We need a robotic grinding and polishing cell for the firms that finish die-cast aluminium chair bases by hand today. It's dirty work and they can't find people for it. The bases have five legs, are 620 mm across and 90 high, weigh 2.2 kg and have a 76 mm hub with a 50 mm bore. The cell is a six-axis arm good for 60 kg, four belt grinders from coarse to fine, two buffers, a loading table and the controls. We're an established machine builder and expect to sell about 40 a year.

The arm should reach at least 1.8 m to its wrist centre, swing through at least 330° and come back to a point within 0.1 mm. Customers bring other grippers, so the tool face has to be ISO 9409-1-100-6-M8. Belts should run at 25 m/s or more, buffs at 30. It all has to fit a bay of 6 by 7.5 m and go in with a 1 tonne forklift. The site gives us 400 V three-phase at 80 A, air at 6 bar, and 125 mm ducts to a wet dust separator. Expect two shifts a day in abrasive dust. One person must be able to change a belt, behind a guard that stays shut until the drive has stopped. One button has to stop everything.

I'd like each cell to cost us under €150,000 in parts and labour. We're a machine shop with a sheet-metal hall. There's no money for permanent moulds or dies, and none of our mills has five axes.

**Design reasoning**

**What the work asks of the arm**

A chair base weighs 2.2 kg, and with its gripper about 8.5 kg, so the 60 kg rating is for other customers' tools and for pressing. The sideways load comes from the wheels. A grinder motor of 17 N m on a 250 mm drive wheel pulls 136 N. The smaller buffs pull 162 N (24 N m × 130/80 ÷ 0.24 m). At the tip of a leg, 0.31 m out, that is 50 N m about the tool axis.

The other way round, the arm would carry the tools. A 4 kW belt head has a 33 kg motor before any frame or wheels, and there would be six heads to change. So the arm carries the work.

**Stations in an arc**

In a straight row the stations and table take over 5 m before any gaps, and the arm would need a driven track. Standing round a fixed arm, they need only its swing. Each station is a separate unit on its own feet. A common welded frame would save aligning them, but no 1 tonne forklift would carry it.

The arm's shoulder lies 350 mm out and 815 above the foot of its base, with an 850 mm link and a forearm of 820 along and 145 across. Its reach is 350 + 850 + √(820² + 145²) = 2,033 mm, so it isn't fully stretched at 1.8 m.

**Torque, joint by joint**

I take 60 kg at 150 mm beyond the flange.

- A1 (swing) carries no weight. The loaded arm has about 700 kg m² at full stretch, so the peak of 4,900 N m reaches 128°/s in about 0.3 s.
- A2 (shoulder): the load takes 60 × 9.81 × 2.0 = 1,180 N m. The arm's own parts, estimated at 85, 110 and 40 kg, add about 1,900. That makes 3,100 against 3,130 rated. The motor gives 27 × 185 = 5,000 before losses.
- A3 (elbow): 680 N m from the load and about 330 from the wrist, against 1,560.
- A4 and A5: 60 × 9.81 × 0.32 = 188 N m, against 300 and 245.
- A6: 50 N m from the buff, against 200.

A2 has nothing to spare, and that shapes the rest of the arm. The three wrist motors weigh 19.5 kg. At the wrist they would load A2 with about 320 N m. Behind the elbow it is about 110, so they sit there. The forearm, fork and swing housing are aluminium A356. The base, column and link arm are ductile iron, which is more than twice as stiff as aluminium for the same section.

A tenth of a millimetre at 2 m is 10 arc seconds, so every joint has a cycloidal reducer. Each also carries its joint on its own main bearings, with a ball bearing on the far side to help at A5.

**Three shafts inside one another**

The motors reach the wrist through two tubes and a 12 mm shaft. On its end bearings alone, 765 mm apart, that shaft would whirl near 2,500 rpm, and A6 needs 3,700. A bronze bush in a rubber jacket at mid-span lifts this to roughly 10,000. The price of nesting the shafts is coupled axes, which the controller corrects.

**Cables and stops for more than a full turn**

A loop of cable outside the base would sweep the floor and wear in the dust. The seven lines rise through the hollow A1 reducer instead, held by a rubber bung at each end of a free length of 564 mm. At 185° each way they twist 185/0.564 = 328° per metre. I specify lines rated for 360.

A fixed stop can't allow 370° of swing. The column's buffer therefore takes a loose ring along, until its notch meets a key on the base.

**Holding a chair base**

Three jaws spread in the hub's bore with 1,900 N each. At a friction of 0.2 they hold 3 × 1,900 × 0.2 × 0.025 = 29 N m, which is less than the buff's 50. So a forked steel dog straddles one leg and takes the torque.

**One grinder, built four times**

All four grinders share one frame, hood and drive, and differ in belt grit, in the number and height of the contact wheels, and in a tray that two of them have. At 2,200 rpm the belt runs at 29 m/s. An air slide presses the idler out with 480 N. Some 40 of that lift the idler and its slide, and the rest keeps at least 300 N in the slack strand. The drive wheel has about 110° of wrap, and at a friction of 0.3 it holds a tension ratio of 1.8 where (300 + 136)/300 = 1.5 is needed. A snagged belt slips before the motor reaches its peak of 50 N m.

Beside the wheels there is 113 mm of room for a 60 mm belt to slide off. The hood's door is locked by a bolt that springs shut across a tongue on the door and needs current to open. A magnet would let go when the power fails, with the wheels still turning. The PLC gives the bolt current only once the inverter has reported standstill and the contactors have dropped. The slide's sensor stops the drive and the arm if air fails or the belt breaks.

The buffers run 800 mm wheels at 37 m/s and 480 mm wheels at 33, from 5.5 kW motors over flat belts. All eight hoods and guards have a 125 mm duct spigot.

**What 40 a year allows**

The six large housings are sand cast round cores, with 1 to 1.5° of draft on their drawn walls and about 3 mm of stock on machined faces. Patterns are cheap enough at 40 a year, and permanent dies are ruled out. Welded housings would need no patterns, but every curved, hollow wall would be cut and fitted by hand. Machined faces lie square to each other, for three-axis mills; angled ports are drilled in jigs.

The stations are laser-cut and folded steel, mostly 2 to 8 mm, welded, with sawn bar and tube. Shafts, wheels and cartridges are turned. Motors, reducers, bearings, mitre gears, valves, switchgear and the robot controller are bought.

**Supply and stopping**

One cabinet holds six inverters, the PLC and the safety relay. The stop button makes the robot controller set the arm's brakes at once. Without torque the wheels would coast, so the inverters first brake them to rest within 10 s. The safety relay takes the torque off and drops two contactors in series 12 s after the button. The large buffs feed the most into an inverter's own brake resistor, about 5.4 kJ a stop, and it takes 6. A much quicker stop could make the flat belts slip, since braking pulls on the span that the sprung roller tightens.

Braking also tends to unscrew the buffs' nuts, with up to 0.59 kg m² × 93 rad/s ÷ 10 s = 5.5 N m. So each nut is bought with a brass-tipped M8 screw through one flat. Tightened to 10 N m, it presses on the spindle's thread with about 6 kN and holds 2 × 0.15 × 6,000 × 0.018 = 32 N m. Gear rooms are closed by lip seals, and the fast bearings are sealed.

**Building and servicing it**

The column is built over its hanging harness: sleeve, upper bung, reducer, then the base from below. The lines are laid untwisted into the lower bung with A1 at mid-range. Motors, link arm, forearm and wrist follow. Stations are finished aside and aligned on site. Belts change through the hood doors, and the open buffer's guard doors come off for a new buff. The A1 to A3 gear rooms and the mitre rooms have plugs to fill and drain them.

**Check against the brief**

- 60 kg: to be tested. Static torque stays within the other joints' ratings. On A2 at full stretch that isn't shown, as the 1% in hand rests on estimated weights. They have to be worked out from the model, and if they come out higher, the arm must be lightened or A2 given a larger reducer. The tilting load on the reducers' bearings is still to be checked.
- Reach: met, 2,033 mm. Swing: met, 370°.
- Return within 0.1 mm: to be tested.
- Tool face: met, six M8 on a 100 mm circle round a 63 mm recess.
- Belts and buffs: met, 29 m/s, and 33 at the slower buffs when new. Worn below about 433 mm, those need a higher motor speed or replacing, as do the 800 mm buffs below about 647.
- Bay: met for machines and floor cables, about 5.4 × 6.8 m with the doors shut. The fence isn't drawn yet, and must be shown to fit the bay with its safety distances. The arm can reach past the open side, and plain software limits can fail and let it strike someone. So its controller has safety-rated workspace limits, which are set to the fence on site and tried at low speed before the cell runs.
- Forklift: met by estimated weight, but not yet shown at the slings' reach, for which the truck's load chart has to be checked. The arm with its floor plate is the heaviest lift, about 840 kg of a 3,400 kg cell. It has no pockets for forks, so it goes in slings. If their reach asks too much of the truck, the plate comes off and leaves about 665 kg.
- Supply: met, 27 kW of wheel motors and 13.5 kVA for the arm on a feed of 55 kVA, and the arm loads only one wheel at a time. Air and ducts: met, with air tools for 6 bar and 125 mm spigots. Aluminium dust can explode if the extraction stops, so a flow switch for the main duct comes with the cell and then acts as the stop button does.
- Two shifts in dust: not met yet, as the cables that flex are bent too tightly. The rest is to be tested.
- Belt change: provided. Guard lock and stop button: provided; stopping to be tested. An ordinary PLC releases the lock, so the performance level of that circuit has to be worked out before release.
- €150,000: not costed. Prices of bought parts and our own hours must be added up first. Shared grinder parts, sand castings, folded sheet and bought drives serve it.

Weak spots remain. The cables' twist has 9% in hand, and their bends are too tight, at about 3.3 diameters. Where they flex, such lines commonly need 7.5 or more, which is a radius of 180 mm for the 24 mm lines. Their ways past A2 and over A3 have to be laid out anew, with clamps and lengths that suit the whole of both swings. At the column's rear top corner the core leaves an estimated 2 mm of iron, too little to cast soundly. The core's curved wall has to be worked out anew there, and drawn back before its core box is made. Loading by hand means opening the fence, which stops the cell. A bolt lock for the gate comes with the cell, and stays shut until every wheel stands still. A handle on its inner side draws the bolt without current and stops the cell, so that nobody can be locked in.

The model below has neither the wider loops nor the smaller core, nor the flow switch, the fence, its gate and the gate's lock, and they hold up its release.

design.py (build123d, millimetres) builds the pieces and their assembly, and ends with product, the parts list, where each made piece names the folder of its shop programs. Its other words: bodies: what moves as one, the first standing still; joins: how the copies of a body hold; joints: a tree, each at 0 in the pose drawn; stops: copies that meet at the end of a range; couples: gears, screws, belts and cables; followers: pushed along until they touch; cables: drawn only; order: each copy with the way it comes from, and how far; show: about six seconds of the product at work; stands: false if it is held, hung or bolted down; mounted: what a wall, door or bench holds; pushed: stays until it is moved on; yearly: how many are made in a year; spec: the ratings, loads, sizes and flows of such a product; drives: what moves each axis; tools: tool points with their payload. Part 1 of 9:

FILE: design.py
"""Robotic grinding and polishing cell: a 60 kg six-axis arm, four belt grinders, two buffers, a loading table and the controls."""

import math
from bisect import bisect
from functools import cache
from itertools import accumulate
from typing import NamedTuple

from build123d import *


# ======================================================================================================================
# Standards and patterns
# ======================================================================================================================

UP, DOWN, FORE, AFT, ABOVE, BELOW = (0, 0, 1), (0, 0, -1), (1, 0, 0), (-1, 0, 0), (0, 1, 0), (0, -1, 0)
G_EIGHTH = 9.73  # ISO 228 G1/8
PITCH = {G_EIGHTH: 0.907, 3: 0.5, 4: 0.7, 5: 0.8, 6: 1, 8: 1.25, 10: 1.5, 12: 1.75, 16: 2, 20: 2.5, 22: 1, 36: 2}
TAP_DRILL = {G_EIGHTH: 8.8, 3: 2.5, 4: 3.3, 5: 4.2, 6: 5, 8: 6.8, 10: 8.5, 12: 10.2, 16: 14, 20: 17.5}
CLEARANCE = {3: 3.4, 4: 4.5, 5: 5.5, 6: 6.6, 8: 9, 10: 11, 12: 13.5, 16: 17.5, 20: 22}
CAP_HEAD = {3: 5.5, 4: 7, 5: 8.5, 6: 10, 8: 13, 10: 16, 12: 18, 16: 24, 20: 30}  # ISO 4762
BUTTON_HEAD = {5: 9.5, 6: 10.5, 8: 14}  # ISO 7380
HEXAGON = {6: (10, 4, 5.2), 12: (18, 7.5, 10.8), 16: (24, 10, 14.8), 22: (27, 0, 5), 36: (55, 0, 18)}  # flats, head, nut
KEYS = {10: (3, 3, 1.8, 1.4), 12: (4, 4, 2.5, 1.8), 19: (6, 6, 3.5, 2.8), 25: (5, 3, 1.9, 1.3), 28: (8, 7, 4, 3.3), 32: (10, 8, 5, 3.3),
        38: (10, 8, 5, 3.3), 45: (8, 5, 3, 2.2), 50: (14, 9, 5.5, 3.8)}  # DIN 6885, flat on the tubes: width, height, seat, keyway
BEARINGS = {"6001": (12, 28, 8, 17.1), "6005": (25, 47, 12, 32), "6805": (25, 37, 7, 28.8), "6009": (45, 75, 16, 55),
            "6301": (12, 37, 12, 20), "6812": (60, 78, 10, 66), "3204": (20, 47, 20.6, 31)}  # bore, outside, width, inner ring
DRILL_POINT, JIG_DRILL_POINT, BACKLASH = 140, 118, 0.15
DRAFT, END_DRAFT = math.tan(math.radians(1.5)), 0.02
STOCK = 3  # on every cast face that is machined
PLAY = 0.05  # between the running parts of a bought unit, and round its spigot
SLIP = 0.02  # a keyed hub that slides on to a motor's shaft
SNUG = 0.01  # a ground shaft over its nominal size: m5
NIP = 0.02  # a bearing seat under its nominal size: N7
EASY = 0.01  # a bearing seat over its nominal size, H6; a needle track under it, h6
LEAD, EDGE = 0.5, 0.3  # lead-in chamfers: at an end, at a shoulder
PORT_THREAD, GREASE_PLUG = 12, 8  # DIN 906 G1/8
ZERO_HOLE = (6, 8)
WASHERS = {6: (6.4, 17, 3), 12: (13, 30, 6)}  # DIN 7349: thick, as they bridge wide holes
CIRCLIPS = {37: (32.6, 1.5, 39, 1.6), 47: (41.5, 1.75, 49.5, 1.85)}  # DIN 472: clear bore, thickness, groove, its width
SEALS = {"Sleeve seal": (80, 100, 10), "Swing seal": (60, 80, 7), "Tube seal": (28, 40, 7), "Cartridge seal": (15, 30, 7), "Needle seal": (12, 18, 3)}  # shaft, bore, width
CORD, CORD_GROOVE = 2, (1.6, 2.7)  # ISO 3601 O-rings, squeezed by a fifth: depth and width of the groove
SHIMS = {"Mitre shim": (12.1, 18, 0.5), "Pinion shim": (25.1, 35, 0.5)}  # DIN 988; each is picked to give its mitre pair 0.1 of backlash


class Holes(NamedTuple):
    """Like holes: where they enter, the way out of the metal, and an optional counterbore (diameter, depth)."""
    name: str
    points: list
    out: tuple
    d: float
    depth: float
    kind: str = "plain"
    through: bool = True
    seat: tuple = (0, 0)


def tapped(name, points, out, size, depth, through=False):
    return Holes(name, points, out, size, depth, "tapped", through)


def cleared(name, points, out, size, depth, seat=(0, 0)):
    return Holes(name, points, out, CLEARANCE[size], depth, seat=seat)


def grease_ports(points, out, wall):
    """Each room has one to fill it and one to drain it. Each is drilled through and tapped for its plug."""
    return Holes("grease ports", points, out, G_EIGHTH, wall, "port")


def zero_hole(point, out, proud=0):
    """Each joint has one in both its links. The two pins of a mastering gauge enter them with A2 at -90 and the other axes at 0."""
    return Holes("mastering hole", [point], out, ZERO_HOLE[0], ZERO_HOLE[1] + proud, "reamed", False)


def dowel_holes(points, out, depth, through=False):
    return Holes("dowels", points, out, DOWEL, depth, "reamed", through)


def set_screw_hole(size, hub, shaft, z):
    """Square to the keyway, from the hub into the bore."""
    return tapped("set screw", [(0, hub / 2, z)], ABOVE, size, (hub - shaft) / 2 + 2, True)


def seat_for(bearing):
    """The fast bearings of the wrist are tight on their shafts only; their outer rings slide in, between shoulders and circlips."""
    return BEARINGS[bearing][1] + (EASY if bearing in ("6001", "6005", "6301") else -NIP)


def polar(r, degrees):
    return r * math.cos(math.radians(degrees)), r * math.sin(math.radians(degrees))


def ring(count, circle, level, centre=(0, 0), phase=0, axis="Z"):
    """A bolt circle square to an axis; centre is given on the other two axes, in the order x, y, z."""
    spots = [polar(circle / 2, phase + 360 * k / count) for k in range(count)]
    return at_level([(centre[0] + a, centre[1] + b) for a, b in spots], level, axis)


def at_level(spots, level, axis="Z"):
    return [{"X": (level, a, b), "Y": (a, level, b), "Z": (a, b, level)}[axis] for a, b in spots]


def facing(point, out, across=None):
    return Location(Plane(point, x_dir=across, z_dir=out))


# ======================================================================================================================
# ======================================================================================================================

SHOULDER_OUT, SHOULDER_UP, LINK_LENGTH, ELBOW_OFFSET, FOREARM, HAND = 350, 815, 850, 145, 820, 170
A1, A2, A3, A4, A5, A6 = 90, -90, 140, 25, 55, -12
RANGES = {"A1": (-185, 185), "A2": (-135, 35), "A3": (-120, 158), "A4": (-350, 350), "A5": (-119, 119), "A6": (-350, 350)}
PAYLOAD = 60


class Servo(NamedTuple):
    flange: float
    length: float
    spigot: float
    circle: float
    screw: int
    shaft: int
    reach: float
    grams: float


class Reducer(NamedTuple):
    """A cycloidal unit along z, from its output face at z = 0 to its input side."""
    output: float
    body: float
    flange: float
    length: float
    case: tuple
    rim: tuple
    case_bolts: tuple  # count, circle, thread
    output_bolts: tuple  # count, circle, thread, depth
    race: tuple  # main bearings: depth in the carrier, depth in the case, width
    bore: float
    grams: float


MAIN_SERVO = Servo(192, 290, 180, 215, 12, 38, 80, 26000)
ELBOW_SERVO = Servo(155, 235, 130, 165, 10, 32, 58, 15000)
WRIST_SERVO = Servo(126, 145, 110, 135, 8, 19, 40, 6500)
SERVO_PLATE, SERVO_SPIGOT = 14, 3.5
A1_REDUCER = Reducer(260, 300, 347, 122, (26, 116), (58, 88), (12, 324, 12), (12, 195, 16, 30), (10, 8, 20), 130, 56000)
A2_REDUCER = Reducer(244, 270, 325, 121, (8, 111), (33, 63), (12, 300, 12), (12, 190, 16, 30), (10, 6, 22), 32, 44000)
A3_REDUCER = Reducer(200, 230, 280, 104, (8, 98), (23, 46), (12, 254, 12), (12, 160, 12, 24), (8, 6, 18), 26, 26000)
A4_REDUCER = Reducer(110, 132, 132, 97, (14, 98), (14, 98), (12, 122, 5), (6, 94, 8, 18), (2, 1.5, 8), 56, 7200)
HAND_REDUCER = Reducer(94, 113, 133, 62, (6, 60), (34, 44), (16, 123, 5), (8, 50, 6, 13), (3, 3, 8), 26, 3800)  # the frame size of the RV-25N
SEAL_DENSITY = 0.0035  # g/mm3, of rubber round a steel case
HAND_THROUGH, HAND_INPUT_SUNK = (8, 70, 8), 3  # count, circle, thread
HAND_DOWELS, JOINT_DOWEL = (2, 30, 22.5), 20  # count, circle, phase; length
DIAMOND = (8.02, 7.98, 3, 6.5)  # a diamond pin: its shank (p6, tight in H7), diameter over its two lands (f7), their width, width across the relief
RATIOS = {"A1": 34.86, "A2": 185, "A3": 145, "A4": 75, "A5": 69, "A6": 69}

# Floor plate and base; z is measured from the base's underside, and its plugs look along -x.
FLOOR_PLATE, FLOOR_ENDS, FLOOR_WIDTH, FLOOR_CORNER = 30, (-540, 400), 800, 150
ANCHORS = [(x, y) for x in (-420, 250) for y in (-320, 320)]
BASE_TOP, BASE_SEAT, BASE_CEILING, BASE_FOOT, BASE_RIM, BASE_BOLT_CIRCLE = 360, 352, 322, 32, 380, 680
BASE_OUTSIDE = [(BASE_RIM, 0), (BASE_RIM - 1, BASE_FOOT), (305, BASE_FOOT + 2), (290, 52), (212, 330), (205, BASE_TOP + STOCK)]
BASE_INSIDE = [(282, -STOCK), (195, 305), (178, BASE_CEILING), (46, BASE_CEILING), (44, BASE_TOP + STOCK)]  # the rim of its eye backs the sleeve's seal
BOX_FACE, BOX_WIDTH, BOX_HEIGHT, BOX_WALL, BOX_SILL = -510, 300, 260, 16, 15
WINDOW, WINDOW_HEIGHT, PANEL = (240, 150), 130, (286, 210, 4)
PANEL_SCREWS = [(y, z) for y in (-133, 133) for z in (-90, 0, 90)]
BASE_BOLT_SPOTS = [polar(BASE_BOLT_CIRCLE / 2, side * bearing) for side in (1, -1) for bearing in (40, 90, 140)]
PLUGS, PLUG_HOLE = {"X31": (0, -35), "X41": (75, -35)}, 40
MOTOR_SOCKET_AT, MOTOR_SOCKET, MOTOR_SOCKET_WINDOW = (-96, 0), (43, 140, 29), (35, 108)  # X30: a rectangular bulkhead housing of size 24 B
MOTOR_SOCKET_SCREWS = [(x, y) for x in (-16, 16) for y in (-65, 65)]
AIR_PORT, AIR_PORT_AT, BASE_EARTH_AT = 16, (37.5, -61), (-37.5, -61)
BOARD, BOARD_AT, BOARD_LIFT = (150, 60, 1.6), (0, 38), 12
BOARD_SCREWS, BOARD_HOLE, BOARD_CORNER = [(x, y) for x in (-70, 70) for y in (-25, 25)], 3.2, 3
BOARD_INPUTS, BOARD_DATA_PLUG = [55 - 22 * k for k in range(6)], (0, 18)
DRAIN, DRAIN_RADIUS, DRAIN_BEARING, DRAIN_LEVEL, DRAIN_MOUTH, DRAIN_RING = 8, 110, 105, 333, 213, 12  # from under the A1 reducer to the side of the base
# The cable eye stands low on the A1 axis, on two ribs that pass between the reducer's screws.
CABLE_EYE, EYE_ENDS, EYE_SHOULDER = (90, 68), (96, 116), 108  # outside, clear bore
EYE_RIB, EYE_RIB_TOP, EYE_RIB_BEARING, EYE_FILLET = 14, 165, 75, 5

# A1 turns more than once round, so its stop trails: the column's buffer takes a ring along until the ring's notch meets a key on the base.
RING_SEAT, RING_SPIGOT, RING_KEY, RING_FILLET = 343, 185, (50, 212), 7  # key: width, reach; the column's skirt keeps the ring on
STOP_RING, RING_TAB, RING_PLAY, RING_TRAVEL, A1_STOP_RADIUS = (250, 20), (50, 300), 0.3, 17, 280

# Column: x toward the shoulder, y up from the base's underside, z along A2 toward the link arm.
SKIRT, SKIRT_BORE, TURNTABLE, COLUMN_SEAT, CHAMBER, CHAMBER_TOP, PAD_TOP = 364, 360, 410, 440, 294, 525, 560
GEAR_MODULE, PINION_TEETH, CENTRE_TEETH, GEAR_FACE, PINION_BEARING = 2.5, 26, 110, (482, 512), 78
PINION_OUT, PINION_BACK = polar(GEAR_MODULE * (PINION_TEETH + CENTRE_TEETH) / 2, PINION_BEARING)
PINION_POCKET, PINION_FLOOR, PINION_HUB, PAD_BOTTOM = 84, 474, (54, 66), 518
SLEEVE, SLEEVE_ENDS, A1_HOLLOW, A1_FILLER = (80, 72), (310, 680), 100, 512
SLEEVE_SEAT_TOP, SLEEVE_NECK, SLEEVE_ROOM = 552, 78, 84  # above its seat the sleeve stands free in the cable room
SHOULDER, SHOULDER_HUB, SHOULDER_ROOM, SHOULDER_FLOOR, SHOULDER_BACK = (SHOULDER_OUT, SHOULDER_UP), 168, 130, -36, -70
COLUMN_ROWS = [(-175, 480, 660, -46, 84, 5, 0), (-120, 480, 715, -50, 88, 5, 0), (0, 480, 803, -52, 92, 5, 0), (120, 480, 893, -52, 92, 5, 0),
               (215, 505, 960, -52, 92, 5, 0), (290, 585, 977, -52, 92, 5, 0), (350, 672, 958, -52, 92, 5, 0)]
COLUMN_ROOM_ROWS = [(-160, 548, 655, -33, 71, 5, 0), (-115, 548, 700, -37, 75, 5, 0), (0, 546, 786, -39, 79, 5, 0), (120, 544, 876, -39, 79, 5, 0),
                    (215, 544, 942, -39, 79, 5, 0), (290, 660, 935, -39, 79, 5, 0)]
CABLE_WINDOW, CABLE_WINDOW_AT = 90, (175, 625)
BUFFER, BUFFER_FACE, STOP_PIN, STOP_BOSS = (44, 30), 160, (30, 40), 30  # pin: diameter, depth in its link
BUNG, BUNG_SQUEEZE = 8, 1
A2_STOP_RADIUS, A2_STOP_BEARING, A3_STOP_RADIUS, A3_STOP_TOP, STOP_LEAD = 200, 110, 190, 152, 14

# Link arm: x from A2 to A3, z outward.
LINK_FACE, OUTPUT_FACE, POCKET_FLOOR, LINK_PARTING, LINK_WALL = 160, 166, 197, 205, 11
LINK_ROWS = [(x, -half, half, z0, z1, 5, LINK_PARTING) for x, half, z0, z1 in (
    (-163, 163, 166, 285), (60, 155, 166, 285), (170, 135, 166, 285), (300, 120, 168, 283), (430, 113, 170, 281),
    (650, 109, 170, 276), (760, 124, 168, 265), (988, 138, 166, 254))]
LINK_HUBS = [(0, 136, 119, 110, A2_REDUCER), (LINK_LENGTH, 114, 112, 90, A3_REDUCER)]  # x, boss radius, pocket radius, centre hole
LINK_CLAMPS, LINK_EAR_FACES = [(230, -20, 288), (650, -29, 280)], (176, 214)
HUB_COVER, HUB_COVER_CIRCLE, HUB_SPACER, HUB_BOSS = (216, 2), 128, 17, (100, 3)

# Arm housing: x along the forearm from A3, y toward the forearm line, z toward the link arm.
ARM_REAR, ARM_NOSE, ARM_SEAT, ELBOW_FLOOR, ARM_BACK, ELBOW_HUB, NECK = -195, 520, 120, -88, -115, 146, 147
ARM_ROWS = [(ARM_REAR - 7, -68, 222, -131, 131, 8, 0), (-175, -68, 222, -127, 127, 8, 0), (-135, -70, 222, -115, 115, 7, 0), (0, -70, 222, -110, 110, 6, 0),
            (130, -45, 222, -104, 104, 6, 0), (250, 22, 222, -96, 96, 5, 0), (345, 62, 222, -88, 88, 4, 0), (420, 70, 220, -76, 76, 2.3, 0),
            (470, 71, 219, -74, 74, 2, 0), (ARM_NOSE + 7, 71, 219, -74, 74, 2, 0)]
ARM_ROOM_ROWS = [(ARM_REAR - 50, -48, 200, -106, 106, 5, 0), (-175, -48, 200, -106, 106, 5, 0), (-135, -56, 208, -104, 104, 5, 0), (0, -58, 211, -99, 99, 5, 0),
                 (130, -32, 211, -93, 93, 5, 0), (250, 35, 211, -85, 85, 4.5, 0), (345, 74, 211, -76, 76, 3.6, 0), (420, 82, 208, -64, 64, 2.3, 0),
                 (470, 100, 190, -45, 45, 2, 0), (488, 116, 174, -29, 29, 2, 0)]
BULKHEAD, NOSE_BORE, NOSE_SPIGOT, NOSE_CIRCLE = (-98, -74), 64, (70, 5), 90
ARM_LUG, ARM_LUG_TOP, ARM_PLUG, ARM_CLAMP = (25, -178), 100, (-139, 121), (325, 110, 98)
VALVE_FEET, VALVE_LEVEL, VALVE_PLATE = (-90, 270), 228, (-150, 300, 130, 6)
VALVE_SCREWS, REGULATOR_SCREWS = [(75, 0), (225, 0)], [(15, -35), (15, 35)]
JUNCTION_FEET, JUNCTION_FACE, JUNCTION = [(160, 115), (300, 115)], -110, (110, 100, 60)
HARNESS_SLEEVE, HARNESS_SLEEVE_ENDS, HARNESS_HOLE_AT = (45, 40), (JUNCTION_FACE, 100), (230, 95)
GEAR_ROOM_FLAT, GEAR_ROOM_WALL = 100, 10  # the A3 grease room is flattened where the wrist's shafts pass
MOTOR_PLATE, MOTOR_PLATE_SIZE, MOTOR_PLATE_MIDDLE = 15, (290, 262, 28), 77
MOTOR_PLATE_SCREWS = [(y, s * z) for y, z in ((-57, 25), (80, 119), (165, 117), (210, 65)) for s in (1, -1)]
MOTOR_FACE = ARM_REAR - MOTOR_PLATE
MOTOR_PLATE_DOWELS, SIGHT_HOLES, SIGHT_PLUG, WRIST_SCREW = [(122, -119), (122, 119)], [(92, -85), (92, 85)], (32, MOTOR_PLATE, 0), 6
BELT_PITCH, BELT_WIDTH, BELT_BACK, PITCH_LINE = 5, 12, 2, 0.57  # 5MGT
REAR_TEETH, REAR_CENTRES, REAR_SPLAY, WRIST_TEETH = 40, 160, 24, 32
MOTOR_DROP, MOTOR_SIDE = polar(REAR_CENTRES, REAR_SPLAY)
WRIST_MOTORS = [(ELBOW_OFFSET - MOTOR_DROP, -MOTOR_SIDE), (ELBOW_OFFSET - MOTOR_DROP, MOTOR_SIDE), (ELBOW_OFFSET, 0)]  # A4, A5, A6

# The three nested shafts and their bell pulleys, along x of the arm housing.
A4_TUBE, A5_TUBE, A6_ROD = (45, 36, -126, 612), (25, 17, -150, 660), (12, 0, -169, 674)  # outside, bore, from, to
A4_KEYS, A5_KEYS, A6_KEYS = ((-110, 14), (598, 20)), ((-141, 14), (649, 12)), ((-162, 12), (668, 10))  # middle, length
A5_BODY, A6_ENDS, A5_NOSE, TUBE_BEARING_SUNK = 28, 10, (30, 4), 5  # the A5 tube between its bearings; the A6 shaft's hub seats; the A5 pulley's nose
A4_BELL, A5_BELL = (-174, 74, 58, 49, 48), (-192, 62, 43, 34, 42)  # from, length, hub, bell bore, bell depth
BELL_TEETH_WIDTH, TOOTH_GROOVE, TOOTH_DEPTH, BELT_FLANGE = 14, 3.2, 2.1, (3, 1.5)
BELT_TAKE_UP = 3  # the A4 and A5 motors shift so far in their registers and screw holes, to tension their belts
A4_BEARING_AT, NEEDLE, THRUST_WASHER = -96, (12, 18, 12), (12.1, 24, 1)
REAR_NEEDLE_AT, NEEDLE_BORE, WAVE_WASHER = -117, 12.03, (12.5, 21, 0.15, 2)  # washer: bore, outside, strip, fitted height
# A third bearing at mid-span puts the A6 shaft's whirling speed near 9900 rpm. Its rubber jacket takes up the drawn bore's scatter; two spacer tubes keep its place.
STEADY, STEADY_JACKET, STEADY_SPACER = (A6_ROD[0] + PLAY, 15, 20), 17.3, (14, 16)

# Wrist: x along the forearm from the wrist centre, z along A5.
WRIST_SEAM, FORK_REAR, A4_FACE, WRIST_FLOOR, WRIST_BORE = 640, -178, -174.5, 16, 108
CROSS, MOUNTING, CHEEK_IN, CHEEK, CHEEK_ENDS, CHEEK_NOSE = -132.5, 42, 62, 76, (45, 74), 5
NECK_ROWS = [(FORK_REAR - 7, -73, 73, -73, 73, 2, 0), (-165, -73, 73, -73, 73, 2.1, 0), (-128, -72, 72, -68, 68, 2.8, 0),
             (-104, -70, 70, -42, 42, 3.5, 0), (-90, -68, 68, -20, 20, 4, 0)]  # across the cheeks, then along them
FORK_BOLTS, FORK_BOLT_SEAT = [polar(A4_REDUCER.output_bolts[1] / 2, a + b) for a in (0, 180) for b in (-22, 0, 22)], -160
CARTRIDGE, CARTRIDGE_FLANGE, CARTRIDGE_CIRCLE, CARTRIDGE_NOSE, CARTRIDGE_GROOVE_AT = 60, (80, 8), 70, 40, 67
COLLAR, COLLAR_LENGTH, END_FLOAT, SEAL_SLEEVE = 16, 30, 0.1, (12, 15, 16.5)  # the cross shafts' collar between their bearings
BIG_MITRE, SMALL_MITRE = (2, 28, 9), (1.5, 20, 6)  # module, teeth, face
CROSS_SHAFT, INPUT_SHAFT, SHAFT_END, SHORT_KEY = 103, 53, 123, 14
OUTER_BEARING_AT = MOUNTING + BEARINGS["6001"][2] + COLLAR_LENGTH
WRIST_PULLEY_AT = OUTER_BEARING_AT + BEARINGS["6001"][2] + SEAL_SLEEVE[2]
WRIST_BELT, ROLLER, ROLLER_AT, ROLLER_THROW, ROLLER_ROOM = 15, 30, (-80, 24.4), 2.5, 38  # the roller takes up a 430 belt at mid-throw
COVER, COVER_WALL, COVER_STEPS, COVER_EDGE = 53, 4, (17, 30), 12
COVER_SCREWS = [(x, way * y) for x, y in (polar(71, 28), (-58, 52), (-98, 43)) for way in (-1, 1)]
SWING, SWING_SIDE, SWING_NECK, SWING_NOSE, SWING_FLARE, A6_FACE, SWING_ROOM = 64, 59, 55, 67, (70, 88), 146, 66
A5_FACE, A6_SEAT = CHEEK - HAND_REDUCER.rim[0], A6_FACE - HAND_REDUCER.rim[1]
FLANGE, FLANGE_PLATE, FLANGE_PILOT, FLANGE_CIRCLE, DOWEL = 125, 16, (63, 6), 100, 8  # ISO 9409-1-100-6-M8

# Gripper, along z from the tool flange, and the chair base that it holds by the hub's bore.
ADAPTER, GRIPPER, GRIPPER_PILOT = (120, 105), (125, 60), (70, 4)
JAW, JAW_PROUD, JAW_SCREWS, JAW_TRAVEL, JAW_BEARINGS = (18, 58, 22, 21), 4, (41, 52), (-3, 2), (60, 180, 300)
FINGER_WIDTH, FINGER_FOOT, FINGER_HEIGHT, FINGER_HEEL = 20, 14, 87, 9
FINGER_SHOULDER, FINGER_ROOT, TENON = 31, 4, (24, 32, 3)  # tenon: from, to, depth
DOG, DOG_ENDS, DOG_SCREWS = (66, 80, 6), (34, 90), [(44, -18), (44, 18)]  # width, height, thickness
DOG_SLOT, DOG_THROAT, DOG_FLARE = 42, 57, (5, 9)  # it straddles one leg, and takes the grinding torque
JAW_TOP = ADAPTER[1] + GRIPPER[1] + JAW_PROUD
WORK_RADIUS, WORK_HEIGHT, WORK_HUB, WORK_AT = 310, 90, (76, 50, 50), 175

BASE_FRAME = Pos(0, 0, FLOOR_PLATE) * Rot(0, 0, -A1)
COLUMN_FRAME = Pos(0, 0, FLOOR_PLATE) * Rot(90, 0, 0)
LINK_FRAME = COLUMN_FRAME * Pos(*SHOULDER) * Rot(0, 0, -A2)
ARM_FRAME = LINK_FRAME * Pos(LINK_LENGTH, 0) * Rot(0, 0, -A3)
FORK_FRAME = ARM_FRAME * Pos(FOREARM, ELBOW_OFFSET) * Rot(A4, 0, 0)
SWING_FRAME = FORK_FRAME * Rot(0, 0, A5)
TOOL_FRAME = SWING_FRAME * facing((HAND, 0, 0), FORE, ABOVE) * Rot(0, 0, A6)

# ======================================================================================================================
# Stations
# ======================================================================================================================


class Motor(NamedTuple):
    """An induction motor with an IEC face or flange."""
    body: float
    length: float
    spigot: float
    circle: float
    screw: int
    shaft: int
    reach: float
    flange: float


WALL_PLATE, SKIN = 6, 2
GROMMETS = {"Pillar grommet": (30, 4, 24), "Bonnet grommet": (32, 2, 26), "Hose grommet": (28, 2, 22), "Spine grommet": (30, 6, 24),
            "Table grommet": (56, 6, 48)}  # hole, wall, bore
DUCT = (125, 2, 60)  # every hood has a spigot for the extraction, where its belt or buff throws the dust

# Belt grinder: x from the hood's mouth to the rear, the column on the -y side.
GRINDERS = [Pos(1476, 1790) * Rot(0, 0, 47), Pos(2060, 1213) * Rot(0, 0, 27), Pos(2070, 382), Pos(1957, -860) * Rot(0, 0, -26)]
ARM_HEIGHTS = [(870, 1200), (1070,), (870, 1420), (870,)]
WITH_TRAY, WITH_CRATE = (1, 3), (0, 1, 2)
SKID, SKIDS = (60, 100, 4, 600), (-170, 970)
SKID_FOOT, SKID_ANCHOR = 78, (18, 48)  # its reach; the M16 anchor's hole and how far out it lies, clear of the tub
PLINTH_MIDDLE, LOWER_BOX, UPPER_BOX, BOX_SHEET, DECK = 400, (1230, 520, 150), (1300, 560, 194), 3, 450
HOOD_HALF, HOOD_TOP, HOOD_CORNER = 125, 1745, 200
HOOD_LINE = [(0, HOOD_TOP), (1040, HOOD_TOP), (1040, 1230), (950, DECK)]
HOOD_POSTS, POST = [*((x, z) for x in (60, 460, 900) for z in (540, 1660)), (985, 1330)], 20
HOOD_DUCT_LEVEL, DOOR_GRIP, DOOR_GRIP_AT = 620, (90, 30), (140, -120)
HOOD_WINDOW, HOOD_WINDOW_AT, HOOD_HINGES = (430, 880), (715, 1150), (800, 1500)  # the belt is changed here, over drive wheel and idler
INTERLOCK, INTERLOCK_SCREWS, TARGET, TARGET_SCREWS = ((8, 48), 110, 45), [(28, -40), (28, 40)], ((-48, -14), 70, 23), [(-31, -22), (-31, 22)]  # from the window's rear edge
TONGUE, BOLT_HOLE = (-31, 8, 24, 15), 8  # on the target: its middle, thickness, width and height; the lock's bolt crosses it
PILLAR, PILLAR_FROM, PILLAR_TOP, GAUGES, AIR_CONTROLS = (400, 130, 4), 80, 1612, (900, 1380), (540, 1565)  # regulator, hand valve
AIR_INLET, AIR_HOLE_AT, SPINE_EARTH_AT = 520, (420, 1250), (840, 500)
SERVICE_AT, SERVICE_WINDOW, SERVICE_COVER = (285, 1080), (170, 800), (210, 840)  # the pillar is piped through the spine
SERVICE_SCREWS = [(x, y) for x in (-95, 95) for y in (-380, 0, 380)]
PILLAR_COVER, PILLAR_COVER_AT, PILLAR_WINDOW, PILLAR_GRIP_AT = 240, (212, 672), 180, 55  # over the regulator and its fittings
PILLAR_COVER_SCREWS = [(x, y) for x in (-105, 105) for y in (-105, 105)]
MAST, MAST_AT, MAST_ENDS, MAST_BOLTS = (100, 35), 110, (820, 1470), (75, 145)
WHEEL_ARM, ARM_PLANE, WHEEL_OUT, ARM_TAIL = (65, 20), -64, -380, 175
ARM_SETTINGS = (-240, -200, -160, -120, -80)
CONTACT_WHEEL, TYRE, WHEEL_WIDTH, BELT_PLANE, ABRASIVE = 200, 10, 70, -25, (60, 1.5)
DRIVE_WHEEL, DRIVE_AT, IDLER, IDLER_AT, IDLER_WAY, IDLER_TRAVEL = 250, (800, 895), 150, (620, 1445), 60, (-25, 15)
GRINDER_MOTOR = Motor(220, 330, 110, 130, 8, 28, 60, 160)  # IEC 112M B14
MOTOR_WELL, MOTOR_SEAT = (220, 5, 39), 230  # it sinks the motor into the hood, so that the belt runs over its shaft
SLIDE, SLIDE_TABLE, SLIDE_TAIL = (255, 100, 31), 18, -185
# Tracking: the slide rocks on a bar, between two screws on each side, and so tilts the idler by up to a degree.
ROCKER, ROCKER_ENDS, SLIDE_SCREWS = 6, (-180, 60), [(x, y) for x in (-160, 40) for y in (-40, 40)]
SLIDE_SENSOR, SENSOR_SCREWS = (80, 8, 16), (-30, 20)
AXLE, AXLE_SPACER, AXLE_SCREW, AXLE_SEAT = 20, 28, 12, 6
WHEEL_SEAT = BEARINGS["3204"][1] - 1.5 * NIP  # P7, for a bearing with C3 play: the outer ring turns with the wheel
CIRCLIP_GROOVE = CIRCLIPS[47][2:]
TRAY, TRAY_SCREWS, TRAY_LAP, LAP_SCREWS = (550, 55, 165), [(-232, -70), (-232, 70)], 30, [(15, 35), (15, 95)]
CRATE = (200, 230, 220)

# Buffers: x along the spindle, y from the pedestal's front to the rear.
OPEN_BUFFER, HOODED_BUFFER = Pos(-1190, 1103) * Rot(0, 0, 27), Pos(85, 2538) * Rot(0, 0, 7)
BUFFERS, SPINDLE_HEIGHTS, PEDESTAL_DEPTHS = (OPEN_BUFFER, HOODED_BUFFER), (900, 960), (680, 1130)
MOTOR_SETBACKS, MOTOR_HEIGHT, MOTOR_FROM = (500, 950), 870, 100  # the belt runs over the motor's shaft
BUFFER_BULKHEAD, MOTOR_WINDOW = (380, 10), (320, 310)
TENSIONER, TENSIONER_ARM, TENSIONER_AT, TENSIONER_WAY, JOCKEY = (65, 87), (130, 8), (-130, 130), 225, 60  # it presses on the slack span
BUFFS, BUFF_WIDTH, BUFF_FLANGE = (800, 480), 70, (180, 12)
SPINDLE, ARBOR, SPINDLE_SHOULDER, SPINDLE_THREAD, SPINDLE_END = 50, 40, 225, 36, 350
BLOCK_AT, BLOCK_HEIGHT, BLOCK_BOLTS, BLOCK_FOOT = 125, 57, 159, 21  # UCP 210
BLOCK_PAD, SIDE_WALL, BELT_WINDOW = (206, 60, 20), 8, (90, 160)
SIGHT_HOLE, SIGHT_HOLE_AT, FACE_SLOT, FACE_SLOT_AT, FACE_BOLTS = 45, (0, 770), (80, 260), (0, 910), [(-119, 835), (119, 835)]
PEDESTAL_HALF, PULLEY_AT, SPINDLE_PULLEY, MOTOR_PULLEY, PULLEY_WIDTH, FLAT_BELT = 165, 45, 130, 80, 80, (70, 3)
BUFFER_MOTOR = Motor(230, 400, 230, 265, 12, 38, 80, 300)  # IEC 132S B5
FOOT_BAR, FOOT_REACH, FOOT_ASIDE, FOOT_SCREW = (70, 12), 330, 17, (12, 25)
OPEN_TOP, OPEN_WAIST, OPEN_FLARE, OPEN_TOE, LEG_DEPTH = 1315, 450, 290, 100, 90
GUARD_RADIUS, GUARD_SIDES, GUARD_FRONT, GUARD_STAYS = 425, (215, 365), (20, 150, 130), [(250, -200), (250, 200)]
GUARD_POST, GUARD_POSTS = 12, [polar(GUARD_RADIUS - 8.5, bearing) for bearing in (-70, 0, 70)]
BELT_COVER, BELT_COVER_SCREWS, FRAME_RIBS = (336, 356), [(y, z) for y in (-140, 140) for z in (-167, 167)], (3, 565)
GUARD_DUCT_BEARING, BUFF_DUCT_LEVEL = -38, 600
GUN_BAR, GUN_AT, GUN_SETBACK, GUN_SCREWS = (670, 80, 12), 272, 100, (-28, 28)
FRAME_TOP, FRAME_BOX, FRAME_MIDDLE, HOODED_TOP, BONNET_FOOT = 150, (880, 1320, 138), 490, 1555, 1070
BUFF_HOOD_SIDES, BUFF_HOOD_CORNER = (185, 425), 420
BUFF_HOOD_LINE = [(0, HOODED_TOP), (780, HOODED_TOP), (780, 420), (560, FRAME_TOP)]
BUFF_HOOD_MOUTH = [(-120, FRAME_TOP), (-120, 690), (0, 880)]
SPRAY_AT, HOSE_LEVEL = (60, 1340), 1100
BAFFLE = (230, 40, 200)  # length, flange, leaf
BAFFLE_SCREWS, BAFFLES_AT = (-100, 100), [(470, 1100), (90, 680)]  # behind the buff, and the tongue that a lever sets close under it
POT, POT_AT = (230, 330), (305, 1000)

# Loading table: the origin is under its front left corner.
TABLE_FRAME = Pos(-368, -1858) * Rot(0, 0, 7)
TABLE, TUBE, TUBE_WALL, LOW_RAIL, HIGH_RAIL, TABLE_DECK = (1240, 1160, 805), 60, 3, (80, 140), (668, 768), 6
TOP_RAIL_WALL, CATCH_AT, CATCH_SCREWS, TABLE_ANCHOR_AT = 5, 35, (-14, 14), (-40, -40)
FOOT_PLATE, FOOT_LIFT, FOOT_SCREWS = (130, 10), 4, [(-45, 15), (15, -45)]
RIM, RIM_SCREW_LEVEL, FRONT_RIM_SCREWS, SIDE_RIM_SCREWS = (70, 3), 746, (-225, -75, 75, 225), (-450, 0, 450)
RIM_POSTS, POST_SCREW_LEVEL = (-598, 0, 598), 792
RIM_POST = (30, 20)  # behind the rim's upper screws
RAIL_SLOT = (100, 40)
DOOR_GAP, DOOR_DEPTH, TABLE_HINGES, LATCH = 4, 20, (200, 560), (30, 140)
TABLE_DOOR = ((TABLE[0] - 2 * TUBE - 3 * DOOR_GAP) / 2, HIGH_RAIL[0] - LOW_RAIL[1] - 2 * DOOR_GAP)
NESTS, NEST_TURNS, MAT, MAT_SETBACK = [(TABLE[0] / 4 + 10, 330), (TABLE[0] * 3 / 4 - 10, 330)], (187, 284), (598, 630, 25), 8
# The work is loaded on its back on the right-hand rest block, one leg against the pin, so that its bore lies open to the gripper.
# The arm sets it down on the left-hand block; from there it is laid on the mats by hand.
REST_BLOCKS, REST_BLOCK, GAUGE_POST = [(345, 1000), (660, 1000), (920, 1000)], (85, 70, 110), (660, 1085, 16, 230)
MANDREL, MANDREL_STEM = (WORK_HUB[1] - 0.5, 7), (20, 15)  # it ends 2 under the fingers' tips
TABLE_HOSE_AT, TABLE_EARTH_AT = (-200, 180), (-320, 200)
DECK_TOP = HIGH_RAIL[1] + TABLE_DECK

# Cabinets: the origin is under the front left corner.
PLC_FRAME, CONTROLLER_FRAME = Pos(2622, -2250) * Rot(0, 0, 14), Pos(1735, -2484) * Rot(0, 0, 14)
PLC, PLC_PLINTH, PLC_LIP, PLC_HINGES = (810, 400, 1700), 105, 25, (300, 900, 1500)
PLC_BODY_FRONT = DOOR_DEPTH + 3
SCREEN, SCREEN_AT, CONTROL_HOLE = (285, 215), (435, 1450), 22.5
CONTROL_COLUMNS, CONTROL_ROWS, PLC_LATCH_AT = (230, 333, 436, 539, 642), (1205, 1087), (105, 850)
MAIN_SWITCH_AT, KEY_SWITCH_AT, STACK_AT, PLC_EYES = (225, 1200), (180, 1110), (45, 250), [(x, 70) for x in (40, 770)]
GEAR_PLATE, GEAR_PLATE_AT, DIN_RAILS, DIN_LENGTH = (720, 1440, 4), 370, (1480, 1230, 330), 640
VENT, VENTS_AT = 177, [(200, 330), (200, 1540)]  # filter fan and exit filter in the right wall
ROOF_PLATE, EARTH_BOSS, ANCHOR_LUG = 4, 16, (60, 60, 6)
ISOLATOR, ISOLATOR_SCREWS = (84, 84, 70), [(x, y) for x in (-34, 34) for y in (-34, 34)]  # the main switch's body, and the four screws that keep it from turning
# A rim of flat bar round the opening sinks 2 into the door's gasket, with about 550 N in all. The hinges take half; a cam and two rods draw the free edge home on ramps.
SEAL_RIM, DOOR_SEAL = (3, 15), (12, 8)  # width, height
LOCK_CAM, CAM_RAMP, LOCK_SQUARE, LOCK_PINION, LOCK_TURN, LOCK_BOSS = (95, 30, 6), (10, 3), 8, 30, 90, 14
LOCK_ROD, ROD_TONGUE, ROD_RAMP, ROD_LUG, ROD_GUIDE_BACK = (8, 6), (20, 8), (14, 4), (14, 20), 64
LOCK_CASE, CASE_SCREWS, ROD_GUIDE, GUIDE_SCREWS, LOCK_EAR = (60, 90, 8.5), (-39, 39), (18, 30, 10), (-17, 17), 4
SHELL_EARTH_AT, DOOR_EARTH_AT, FLOOR_WINDOW, REAR_WINDOW = (120, 145), (700, 300), (400, 90), (400, 70)
INVERTER, INVERTERS = (90, 236, 165), [(130 + 110 * k, 780) for k in range(6)]  # book size, in one row, with 270 free above and below
CONTROLLER, CONTROLLER_PLINTH, PLINTH_CORNER = (790, 630, 975), (890, 830, 115), (-135, -150)


# ======================================================================================================================
# Sketches and features that many pieces use
# ======================================================================================================================


def outline(points, plane=Plane.XY, radii=0):
    """A polygon, with one corner radius or one for each corner."""
    radii = list(radii) if isinstance(radii, (list, tuple)) else [radii] * len(points)
    with BuildSketch() as sketch:
        Polygon(*points, align=None)
        for point, radius in zip(points, radii):
            if radius:
                fillet(sketch.vertices().sort_by_distance((*point, 0))[0], radius)
    face = sketch.face()
    return plane * (face if face.normal_at().Z > 0 else -face)


def spin(profile, at=Location(), radii=0, mode=Mode.ADD):
    """Revolves a half section (r, z) about the z axis of a place."""
    revolve(at * outline(profile, Plane.XZ, radii), Axis.Z.located(at), mode=mode)


def barrel(d, z0, z1, at=Location(), bore=0, mode=Mode.ADD):
    spin([(bore / 2, z0), (d / 2, z0), (d / 2, z1), (bore / 2, z1)], at, mode=mode)


def pocket(d, mouth, floor, at=Location()):
    """A round seat with its lead-in."""
    way = math.copysign(1, floor - mouth)
    spin([(0, mouth - way), (d / 2 + LEAD, mouth - way), (d / 2 + LEAD, mouth), (d / 2, mouth + way * LEAD), (d / 2, floor), (0, floor)], at, mode=Mode.SUBTRACT)


def block(xs, ys, zs, mode=Mode.ADD):
    with Locations(tuple(sum(ends) / 2 for ends in (xs, ys, zs))):
        Box(*(abs(b - a) for a, b in (xs, ys, zs)), mode=mode)


def boss(r, root, top, at=Location(), edge=3, mode=Mode.ADD):
    """A cast boss of radius r at its top, drafted from its root."""
    spin([(0, root), (r + DRAFT * abs(top - root), root), (r, top), (0, top)], at, (0, 0, edge, 0), mode)


def ear(inner, outer, width, z0, parting, z1):
    """A cast lug with round ends between two points, drafted both ways from the parting."""
    middle, span = (Vector(inner) + Vector(outer)) / 2, Vector(outer) - Vector(inner)
    with BuildPart() as lug:
        for z in (z0, parting, z1):
            with BuildSketch(Plane.XY.offset(z)), Locations(middle):
                SlotCenterToCenter(span.length, width - 2 * DRAFT * abs(z - parting), math.degrees(math.atan2(span.Y, span.X)))
        loft(ruled=True)
    return lug.part


def draft_end(ridge, out, pull, reach=150):
    """Gives an upright face of a pattern its draft: a roof whose ridge lies on the parting."""
    roof = [(0, 0), (-END_DRAFT * reach, reach), (30, reach), (30, -reach), (-END_DRAFT * reach, -reach)]
    extrude(outline(roof, Plane(ridge, out, Vector(out).cross(Vector(pull)))), 2 * reach, both=True, mode=Mode.SUBTRACT)


def drilled_depth(holes):
    """How deep the full diameter of the drill goes."""
    return holes.depth + (3 * PITCH[holes.d] if holes.kind == "tapped" else 0.6 * (holes.kind == "reamed")) * (not holes.through)


def sink(*patterns):
    for holes in patterns:
        r, (seat, seat_depth), end = holes.d / 2, holes.seat, drilled_depth(holes)
        core = {"reamed": r - 0.1, "plain": r}.get(holes.kind) or TAP_DRILL[holes.d] / 2
        profile = [(0, 0), (seat / 2, 0), (seat / 2, -seat_depth), (r, -seat_depth)] if seat else [(0, 0), (r, 0)]
        tip = end + core / math.tan(math.radians((JIG_DRILL_POINT if holes.kind == "port" else DRILL_POINT) / 2)) * (not holes.through)
        if holes.kind == "port":
            profile += [(r, -PORT_THREAD), (core, -PORT_THREAD), (core, -end), (0, -tip)]
        elif holes.through:
            profile += [(r, -end), (0, -end)]
        else:
            profile += [(r, -holes.depth), (core, -holes.depth)] * (core < r) + [(core, -end), (0, -tip)]
        tool = Solid.revolve(outline(profile, Plane.XZ), 360, Axis.Z)
        add([facing(point, holes.out) * tool for point in holes.points], mode=Mode.SUBTRACT)


def seats(holes, frame=Location()):
    """Where the heads of the screws in these holes bear."""
    return [frame * facing(Vector(point) - Vector(holes.out) * holes.seat[1], holes.out) for point in holes.points]


def keyway(shaft, z0, z1):
    width, _, _, depth = KEYS[shaft]
    block((0, shaft / 2 + depth), (-width / 2, width / 2), (z0, z1), Mode.SUBTRACT)


def key_shape(shaft, length):
    with BuildSketch(Plane.YZ) as shape:
        SlotOverall(length, KEYS[shaft][0], 90)
    return shape.sketch.face()


def key_place(shaft, middle):
    return Pos(shaft / 2 - KEYS[shaft][2], 0, middle)


def keyseat(shaft, middle, length, mode=Mode.SUBTRACT):
    """A seat on the +x side of a shaft along z; with Mode.ADD, the key that a bought shaft comes with."""
    extrude(key_place(shaft, middle) * key_shape(shaft, length), KEYS[shaft][1], dir=FORE, mode=mode)


def hull(circles, grow=0):
    """What a taut band encloses round circles (x, y, r) that are listed anticlockwise; one with a negative r presses on its back."""
    runs = []
    for (x0, y0, r0), (x1, y1, r1) in zip(circles, circles[1:] + circles[:1]):
        runs.append(math.degrees(math.atan2(y1 - y0, x1 - x0) - math.acos((r0 - r1) / math.hypot(x1 - x0, y1 - y0))))
    on = lambda k, angle: Vector(*circles[k % len(circles)][:2]) + Vector(polar(circles[k % len(circles)][2] + grow, angle))
    with BuildSketch() as sketch:
        with BuildLine():
            for k, leave in enumerate(runs):
                wrap = (leave - runs[k - 1]) % 360 - 360 * (circles[k][2] < 0)
                ThreePointArc(on(k, runs[k - 1]), on(k, runs[k - 1] + wrap / 2), on(k, leave))
                Line(on(k, leave), on(k + 1, leave))
        make_face()
    return sketch.face()


def flank(module, teeth, backlash, count=5):
    """Radius and half angle of a 20 degree involute tooth, from the root or base circle to the tip."""
    r, pressure = module * teeth / 2, math.radians(20)
    base, involute = r * math.cos(pressure), lambda a: math.tan(a) - a
    start = max(base, r - 1.25 * module)
    radii = [start + (r + module - start) * k / (count - 1) for k in range(count)]
    return [(at, math.degrees((math.pi * module / 2 - backlash) / (2 * r) + involute(pressure) - involute(math.acos(base / at)))) for at in radii]


def spur_outline(module, teeth):
    side, root, step = flank(module, teeth, BACKLASH), module * (teeth / 2 - 1.25), 360 / teeth
    edges = []
    for k in range(teeth):
        rise, fall = ([polar(r, k * step + way * half) for r, half in side] for way in (-1, 1))
        feet = [polar(root, k * step + angle) for angle in (-side[0][1], side[0][1], step - side[0][1])]
        edges += [Edge.make_spline(rise), Edge.make_line(rise[-1], fall[-1]), Edge.make_spline(fall[::-1]), Edge.make_line(feet[1], feet[2])]
        if side[0][0] > root + 1e-6:
            edges += [Edge.make_line(feet[0], rise[0]), Edge.make_line(fall[0], feet[1])]
    return Face(Wire(edges))


def pulley_radius(teeth):
    return teeth * BELT_PITCH / (2 * math.pi) - PITCH_LINE

def belt_grooves(teeth, z0, z1):
    with BuildSketch(Plane.XY.offset(z0)) as grooves:
        with PolarLocations(pulley_radius(teeth) - TOOTH_DEPTH + TOOTH_GROOVE, teeth):
            SlotOverall(2 * TOOTH_GROOVE, TOOTH_GROOVE)
    extrude(grooves.sketch, z1 - z0, mode=Mode.SUBTRACT)


def folded(points, thickness, plane=Plane.XY, radii=None):
    """The section of a bent sheet whose right-hand face runs through the points; inside radii of one thickness, unless given."""
    points = [Vector(p) for p in points]
    ways = [(b - a).normalized() for a, b in zip(points, points[1:])]
    lefts = [Vector(-w.Y, w.X) for w in ways]
    mitres = [lefts[0], *((a + b) / (1 + a.dot(b)) for a, b in zip(lefts, lefts[1:])), lefts[-1]]
    inner = [p + m * thickness for p, m in zip(points, mitres)]
    to_left = [a.cross(b).Z > 0 for a, b in zip(ways, ways[1:])]
    radii = radii or [thickness] * len(to_left)
    right_radii, left_radii = ([r + thickness * (turn == side) for r, turn in zip(radii, to_left)] for side in (True, False))
    return outline([(p.X, p.Y) for p in points + inner[::-1]], plane, [0, *right_radii, 0, 0, *left_radii[::-1], 0])


def pan(length, width, depth, thickness):
    """A sheet on z = 0 with its four edges folded up."""
    for span, run, plane in ((length, width, Plane.XZ), (width, length, Plane.YZ)):
        extrude(folded([(-span / 2, depth), (-span / 2, 0), (span / 2, 0), (span / 2, depth)], thickness, plane), run / 2 - 2 * thickness, both=True)


def hollow_section(width, height, wall, length):
    with BuildSketch() as section:
        RectangleRounded(width, height, 2 * wall)
        RectangleRounded(width - 2 * wall, height - 2 * wall, wall, mode=Mode.SUBTRACT)
    extrude(section.sketch, length)


def plate(length, width, thickness, corner=0, middle=(0, 0)):
    spots = [(middle[0] + a * length / 2, middle[1] + b * width / 2) for a, b in ((-1, -1), (1, -1), (1, 1), (-1, 1))]
    extrude(outline(spots, radii=corner), thickness)


def cut_out(spots, size, plane=Plane.XY, corner=2):
    """Round holes of one diameter, or windows (length, width), through a sheet that lies on the plane."""
    with BuildSketch(plane) as openings, Locations(*spots):
        RectangleRounded(*size, corner) if isinstance(size, tuple) else Circle(size / 2)
    extrude(openings.sketch, 2 * WALL_PLATE, both=True, mode=Mode.SUBTRACT)


def hexagon(flats, z0, z1, mode=Mode.ADD):
    extrude(outline([polar(flats / math.sqrt(3), 60 * k) for k in range(6)], Plane.XY.offset(z0)), z1 - z0, mode=mode)


# ---- Sculpted castings: rows (x, y0, y1, z0, z1, fullness, height of the widest line), lofted along x ----


def cross_section(x, y0, y1, z0, z1, n, mid, slope):
    y, half, edges = (y0 + y1) / 2, (y1 - y0) / 2, []
    for high in (z1 - mid, z0 - mid):
        lean = min(slope * abs(high), 0.6 * half)
        turns = [k * math.pi / 400 for k in range(401)]
        rise = [abs(math.sin(t)) ** (2 / n) if 0 < k < 400 else 0 for k, t in enumerate(turns)]
        fine = [Vector(x, y + (half - lean * r) * math.copysign(abs(math.cos(t)) ** (2 / n), math.cos(t)), mid + high * r) for t, r in zip(turns, rise)]
        run = [0, *accumulate((b - a).length for a, b in zip(fine, fine[1:]))]
        spots = [(bisect(run, s := run[-1] * k / 12) - 1, s) for k in range(1, 12)]
        points = [fine[0], *(fine[i] + (fine[i + 1] - fine[i]) * ((s - run[i]) / (run[i + 1] - run[i])) for i, s in spots), fine[-1]]
        ways = [Vector(0, -lean, way * high).normalized() * (run[-1] / 12) for way in (1, -1)]
        edges.append(Edge.make_spline(points, ways, parameters=list(range(13)), scale=False))
    return Wire(edges)


def rounded_end(row, depth, how):
    """Rows that close an end: a barrel about "z", or "flat" with an edge of that radius."""
    x, y0, y1, z0, z1, n, mid = row
    y, rows = (y0 + y1) / 2, []
    for f in (0.12, 0.2, 0.3, 0.4, 0.5, 0.6, 0.7, 0.8, 0.87, 0.93, 0.97, 0.99, 1):
        fy, fz = (f, 1 - (1 - f) ** 4 * 1.3) if how == "z" else (1, 1)
        edge = abs(depth) * (1 - f) * (how == "flat")
        rows.append((x + depth * (1 - math.sqrt(1 - f * f)), y + (y0 - y) * fy + edge, y + (y1 - y) * fy - edge, mid + (z0 - mid) * fz + edge, mid + (z1 - mid) * fz - edge, n, mid))
    return rows


def even(rows):
    """Rows at even steps, on curves that pass through the given ones and never overshoot them."""
    steps = [math.hypot(b[0] - a[0], max(abs(v - u) for u, v in zip(a[1:5], b[1:5]))) for a, b in zip(rows, rows[1:])]
    rates = [[(v - u) / h for u, v in zip(a, b)] for a, b, h in zip(rows, rows[1:], steps)]
    slopes = [rates[0], *([2 * p * q / (p + q) if p * q > 0 else 0 for p, q in zip(a, b)] for a, b in zip(rates, rates[1:])), rates[-1]]
    out, count = [], min(max(round(sum(steps) / 15), 20), 40)
    for i in range(count):
        s, k = i * sum(steps) / (count - 1), 0
        while k < len(steps) - 1 and s > steps[k]:
            s, k = s - steps[k], k + 1
        t, h = s / steps[k], steps[k]
        out.append([(1 + 2 * t) * (1 - t) ** 2 * a + t * (1 - t) ** 2 * h * p + t * t * (3 - 2 * t) * b + t * t * (t - 1) * h * q
                    for a, b, p, q in zip(rows[k], rows[k + 1], slopes[k], slopes[k + 1])])
    return out


def sculpted(rows, start=None, end=None, at=Plane.XY):
    if start:
        rows = rounded_end(rows[0], *start) + rows[1:]
    if end:
        rows = rows[:-1] + rounded_end(rows[-1], -end[0], end[1])[::-1]
    rows = even(rows)
    near = [(rows[max(k - 1, 0)], rows[min(k + 1, len(rows) - 1)]) for k in range(len(rows))]
    steep = [min(math.hypot(1, max(abs(b[1] - a[1]), abs(b[2] - a[2])) / (b[0] - a[0])), 4) for a, b in near]
    return Solid.make_loft([at * cross_section(*row, DRAFT * s) for row, s in zip(rows, steep)])


# ======================================================================================================================
# Arm: the pieces that are made
# ======================================================================================================================

UPRIGHT = facing((0, 0, 0), ABOVE, FORE)  # A1 in the column's coordinates
PINION_AXIS = facing((PINION_OUT, 0, -PINION_BACK), ABOVE, FORE)
FOREARM_AXIS = facing((0, ELBOW_OFFSET, 0), FORE, ABOVE)  # A4 in the arm housing's coordinates
ALONG_X = facing((0, 0, 0), FORE, ABOVE)


def servo_holes(servo, level, centre, out, axis, depth, through=False):
    return tapped("motor screws", ring(4, servo.circle, level, centre, 45, axis), out, servo.screw, depth, through)


def case_holes(reducer, level, centre, out, axis, depth, through=False):
    count, circle, size = reducer.case_bolts
    return tapped("reducer screws", ring(count, circle, level, centre, 180 / count, axis), out, size, depth, through)


BASE_BOLTS = cleared("floor bolts", at_level(BASE_BOLT_SPOTS, BASE_FOOT + 4), UP, 20, BASE_FOOT + 4, (36, 6))
BASE_OUTPUT_HOLES = cleared("reducer screws", ring(*A1_REDUCER.output_bolts[:2], BASE_CEILING), DOWN, 16, BASE_SEAT - BASE_CEILING, (26, 2))
BASE_PANEL_HOLES = tapped("panel screws", at_level([(y, WINDOW_HEIGHT + z) for y, z in PANEL_SCREWS], BOX_FACE, "X"), AFT, 6, 14)
FLOOR_HOLES = tapped("base bolts", at_level(BASE_BOLT_SPOTS, FLOOR_PLATE), UP, 20, FLOOR_PLATE, True)
ANCHOR_HOLES = Holes("anchors", at_level(ANCHORS, FLOOR_PLATE), UP, 24, FLOOR_PLATE)
BASE_ZERO = zero_hole((0, -217, 318), BELOW, 2)
BASE_DRAIN = Holes("drain", [(*polar(DRAIN_RADIUS, DRAIN_BEARING), BASE_SEAT)], UP, DRAIN, BASE_SEAT - DRAIN_LEVEL, through=False, seat=(DRAIN_RING + 2 * CORD, CORD_GROOVE[0]))
BASE_PORT = Holes("drain port", [(*polar(DRAIN_MOUTH, DRAIN_BEARING), DRAIN_LEVEL)], (*polar(1, DRAIN_BEARING), 0), G_EIGHTH, DRAIN_MOUTH - DRAIN_RADIUS + DRAIN, "port", False)


def make_floor_plate():
    (rear, front), half, cut = FLOOR_ENDS, FLOOR_WIDTH / 2, FLOOR_CORNER
    side = [(rear, half - cut / 2), (rear + cut / 2, half), (front - cut * 2 / 3, half), (front, half - cut * 2 / 3)]
    with BuildPart() as floor_plate:
        extrude(outline(side + [(x, -y) for x, y in side[::-1]]), FLOOR_PLATE)
        sink(FLOOR_HOLES, ANCHOR_HOLES)
    return floor_plate.part


def plug_box(inset, bottom, top):
    """The plug box at the rear of the base, drafted from the underside."""
    with BuildPart() as box:
        for z in (bottom, top):
            lean = inset + DRAFT * (z + STOCK)
            with BuildSketch(Plane.XY.offset(z)), Locations((BOX_FACE / 2 - 60, 0)):
                RectangleRounded(-BOX_FACE - 120 + 2 * (10 - lean), BOX_WIDTH - 2 * lean, 12)
        loft(ruled=True)
        fillet(box.edges().group_by(Axis.Z)[-1], 8)
    return box.part


@cache
def base_skin():
    with BuildPart() as skin:
        spin([(0, -STOCK), (BASE_RIM, -STOCK), *BASE_OUTSIDE[1:], (0, BASE_TOP + STOCK)], radii=(0, 0, 4, 15, 15, 0, 0, 0))
        add(plug_box(0, -STOCK, BOX_HEIGHT))
    return skin.part
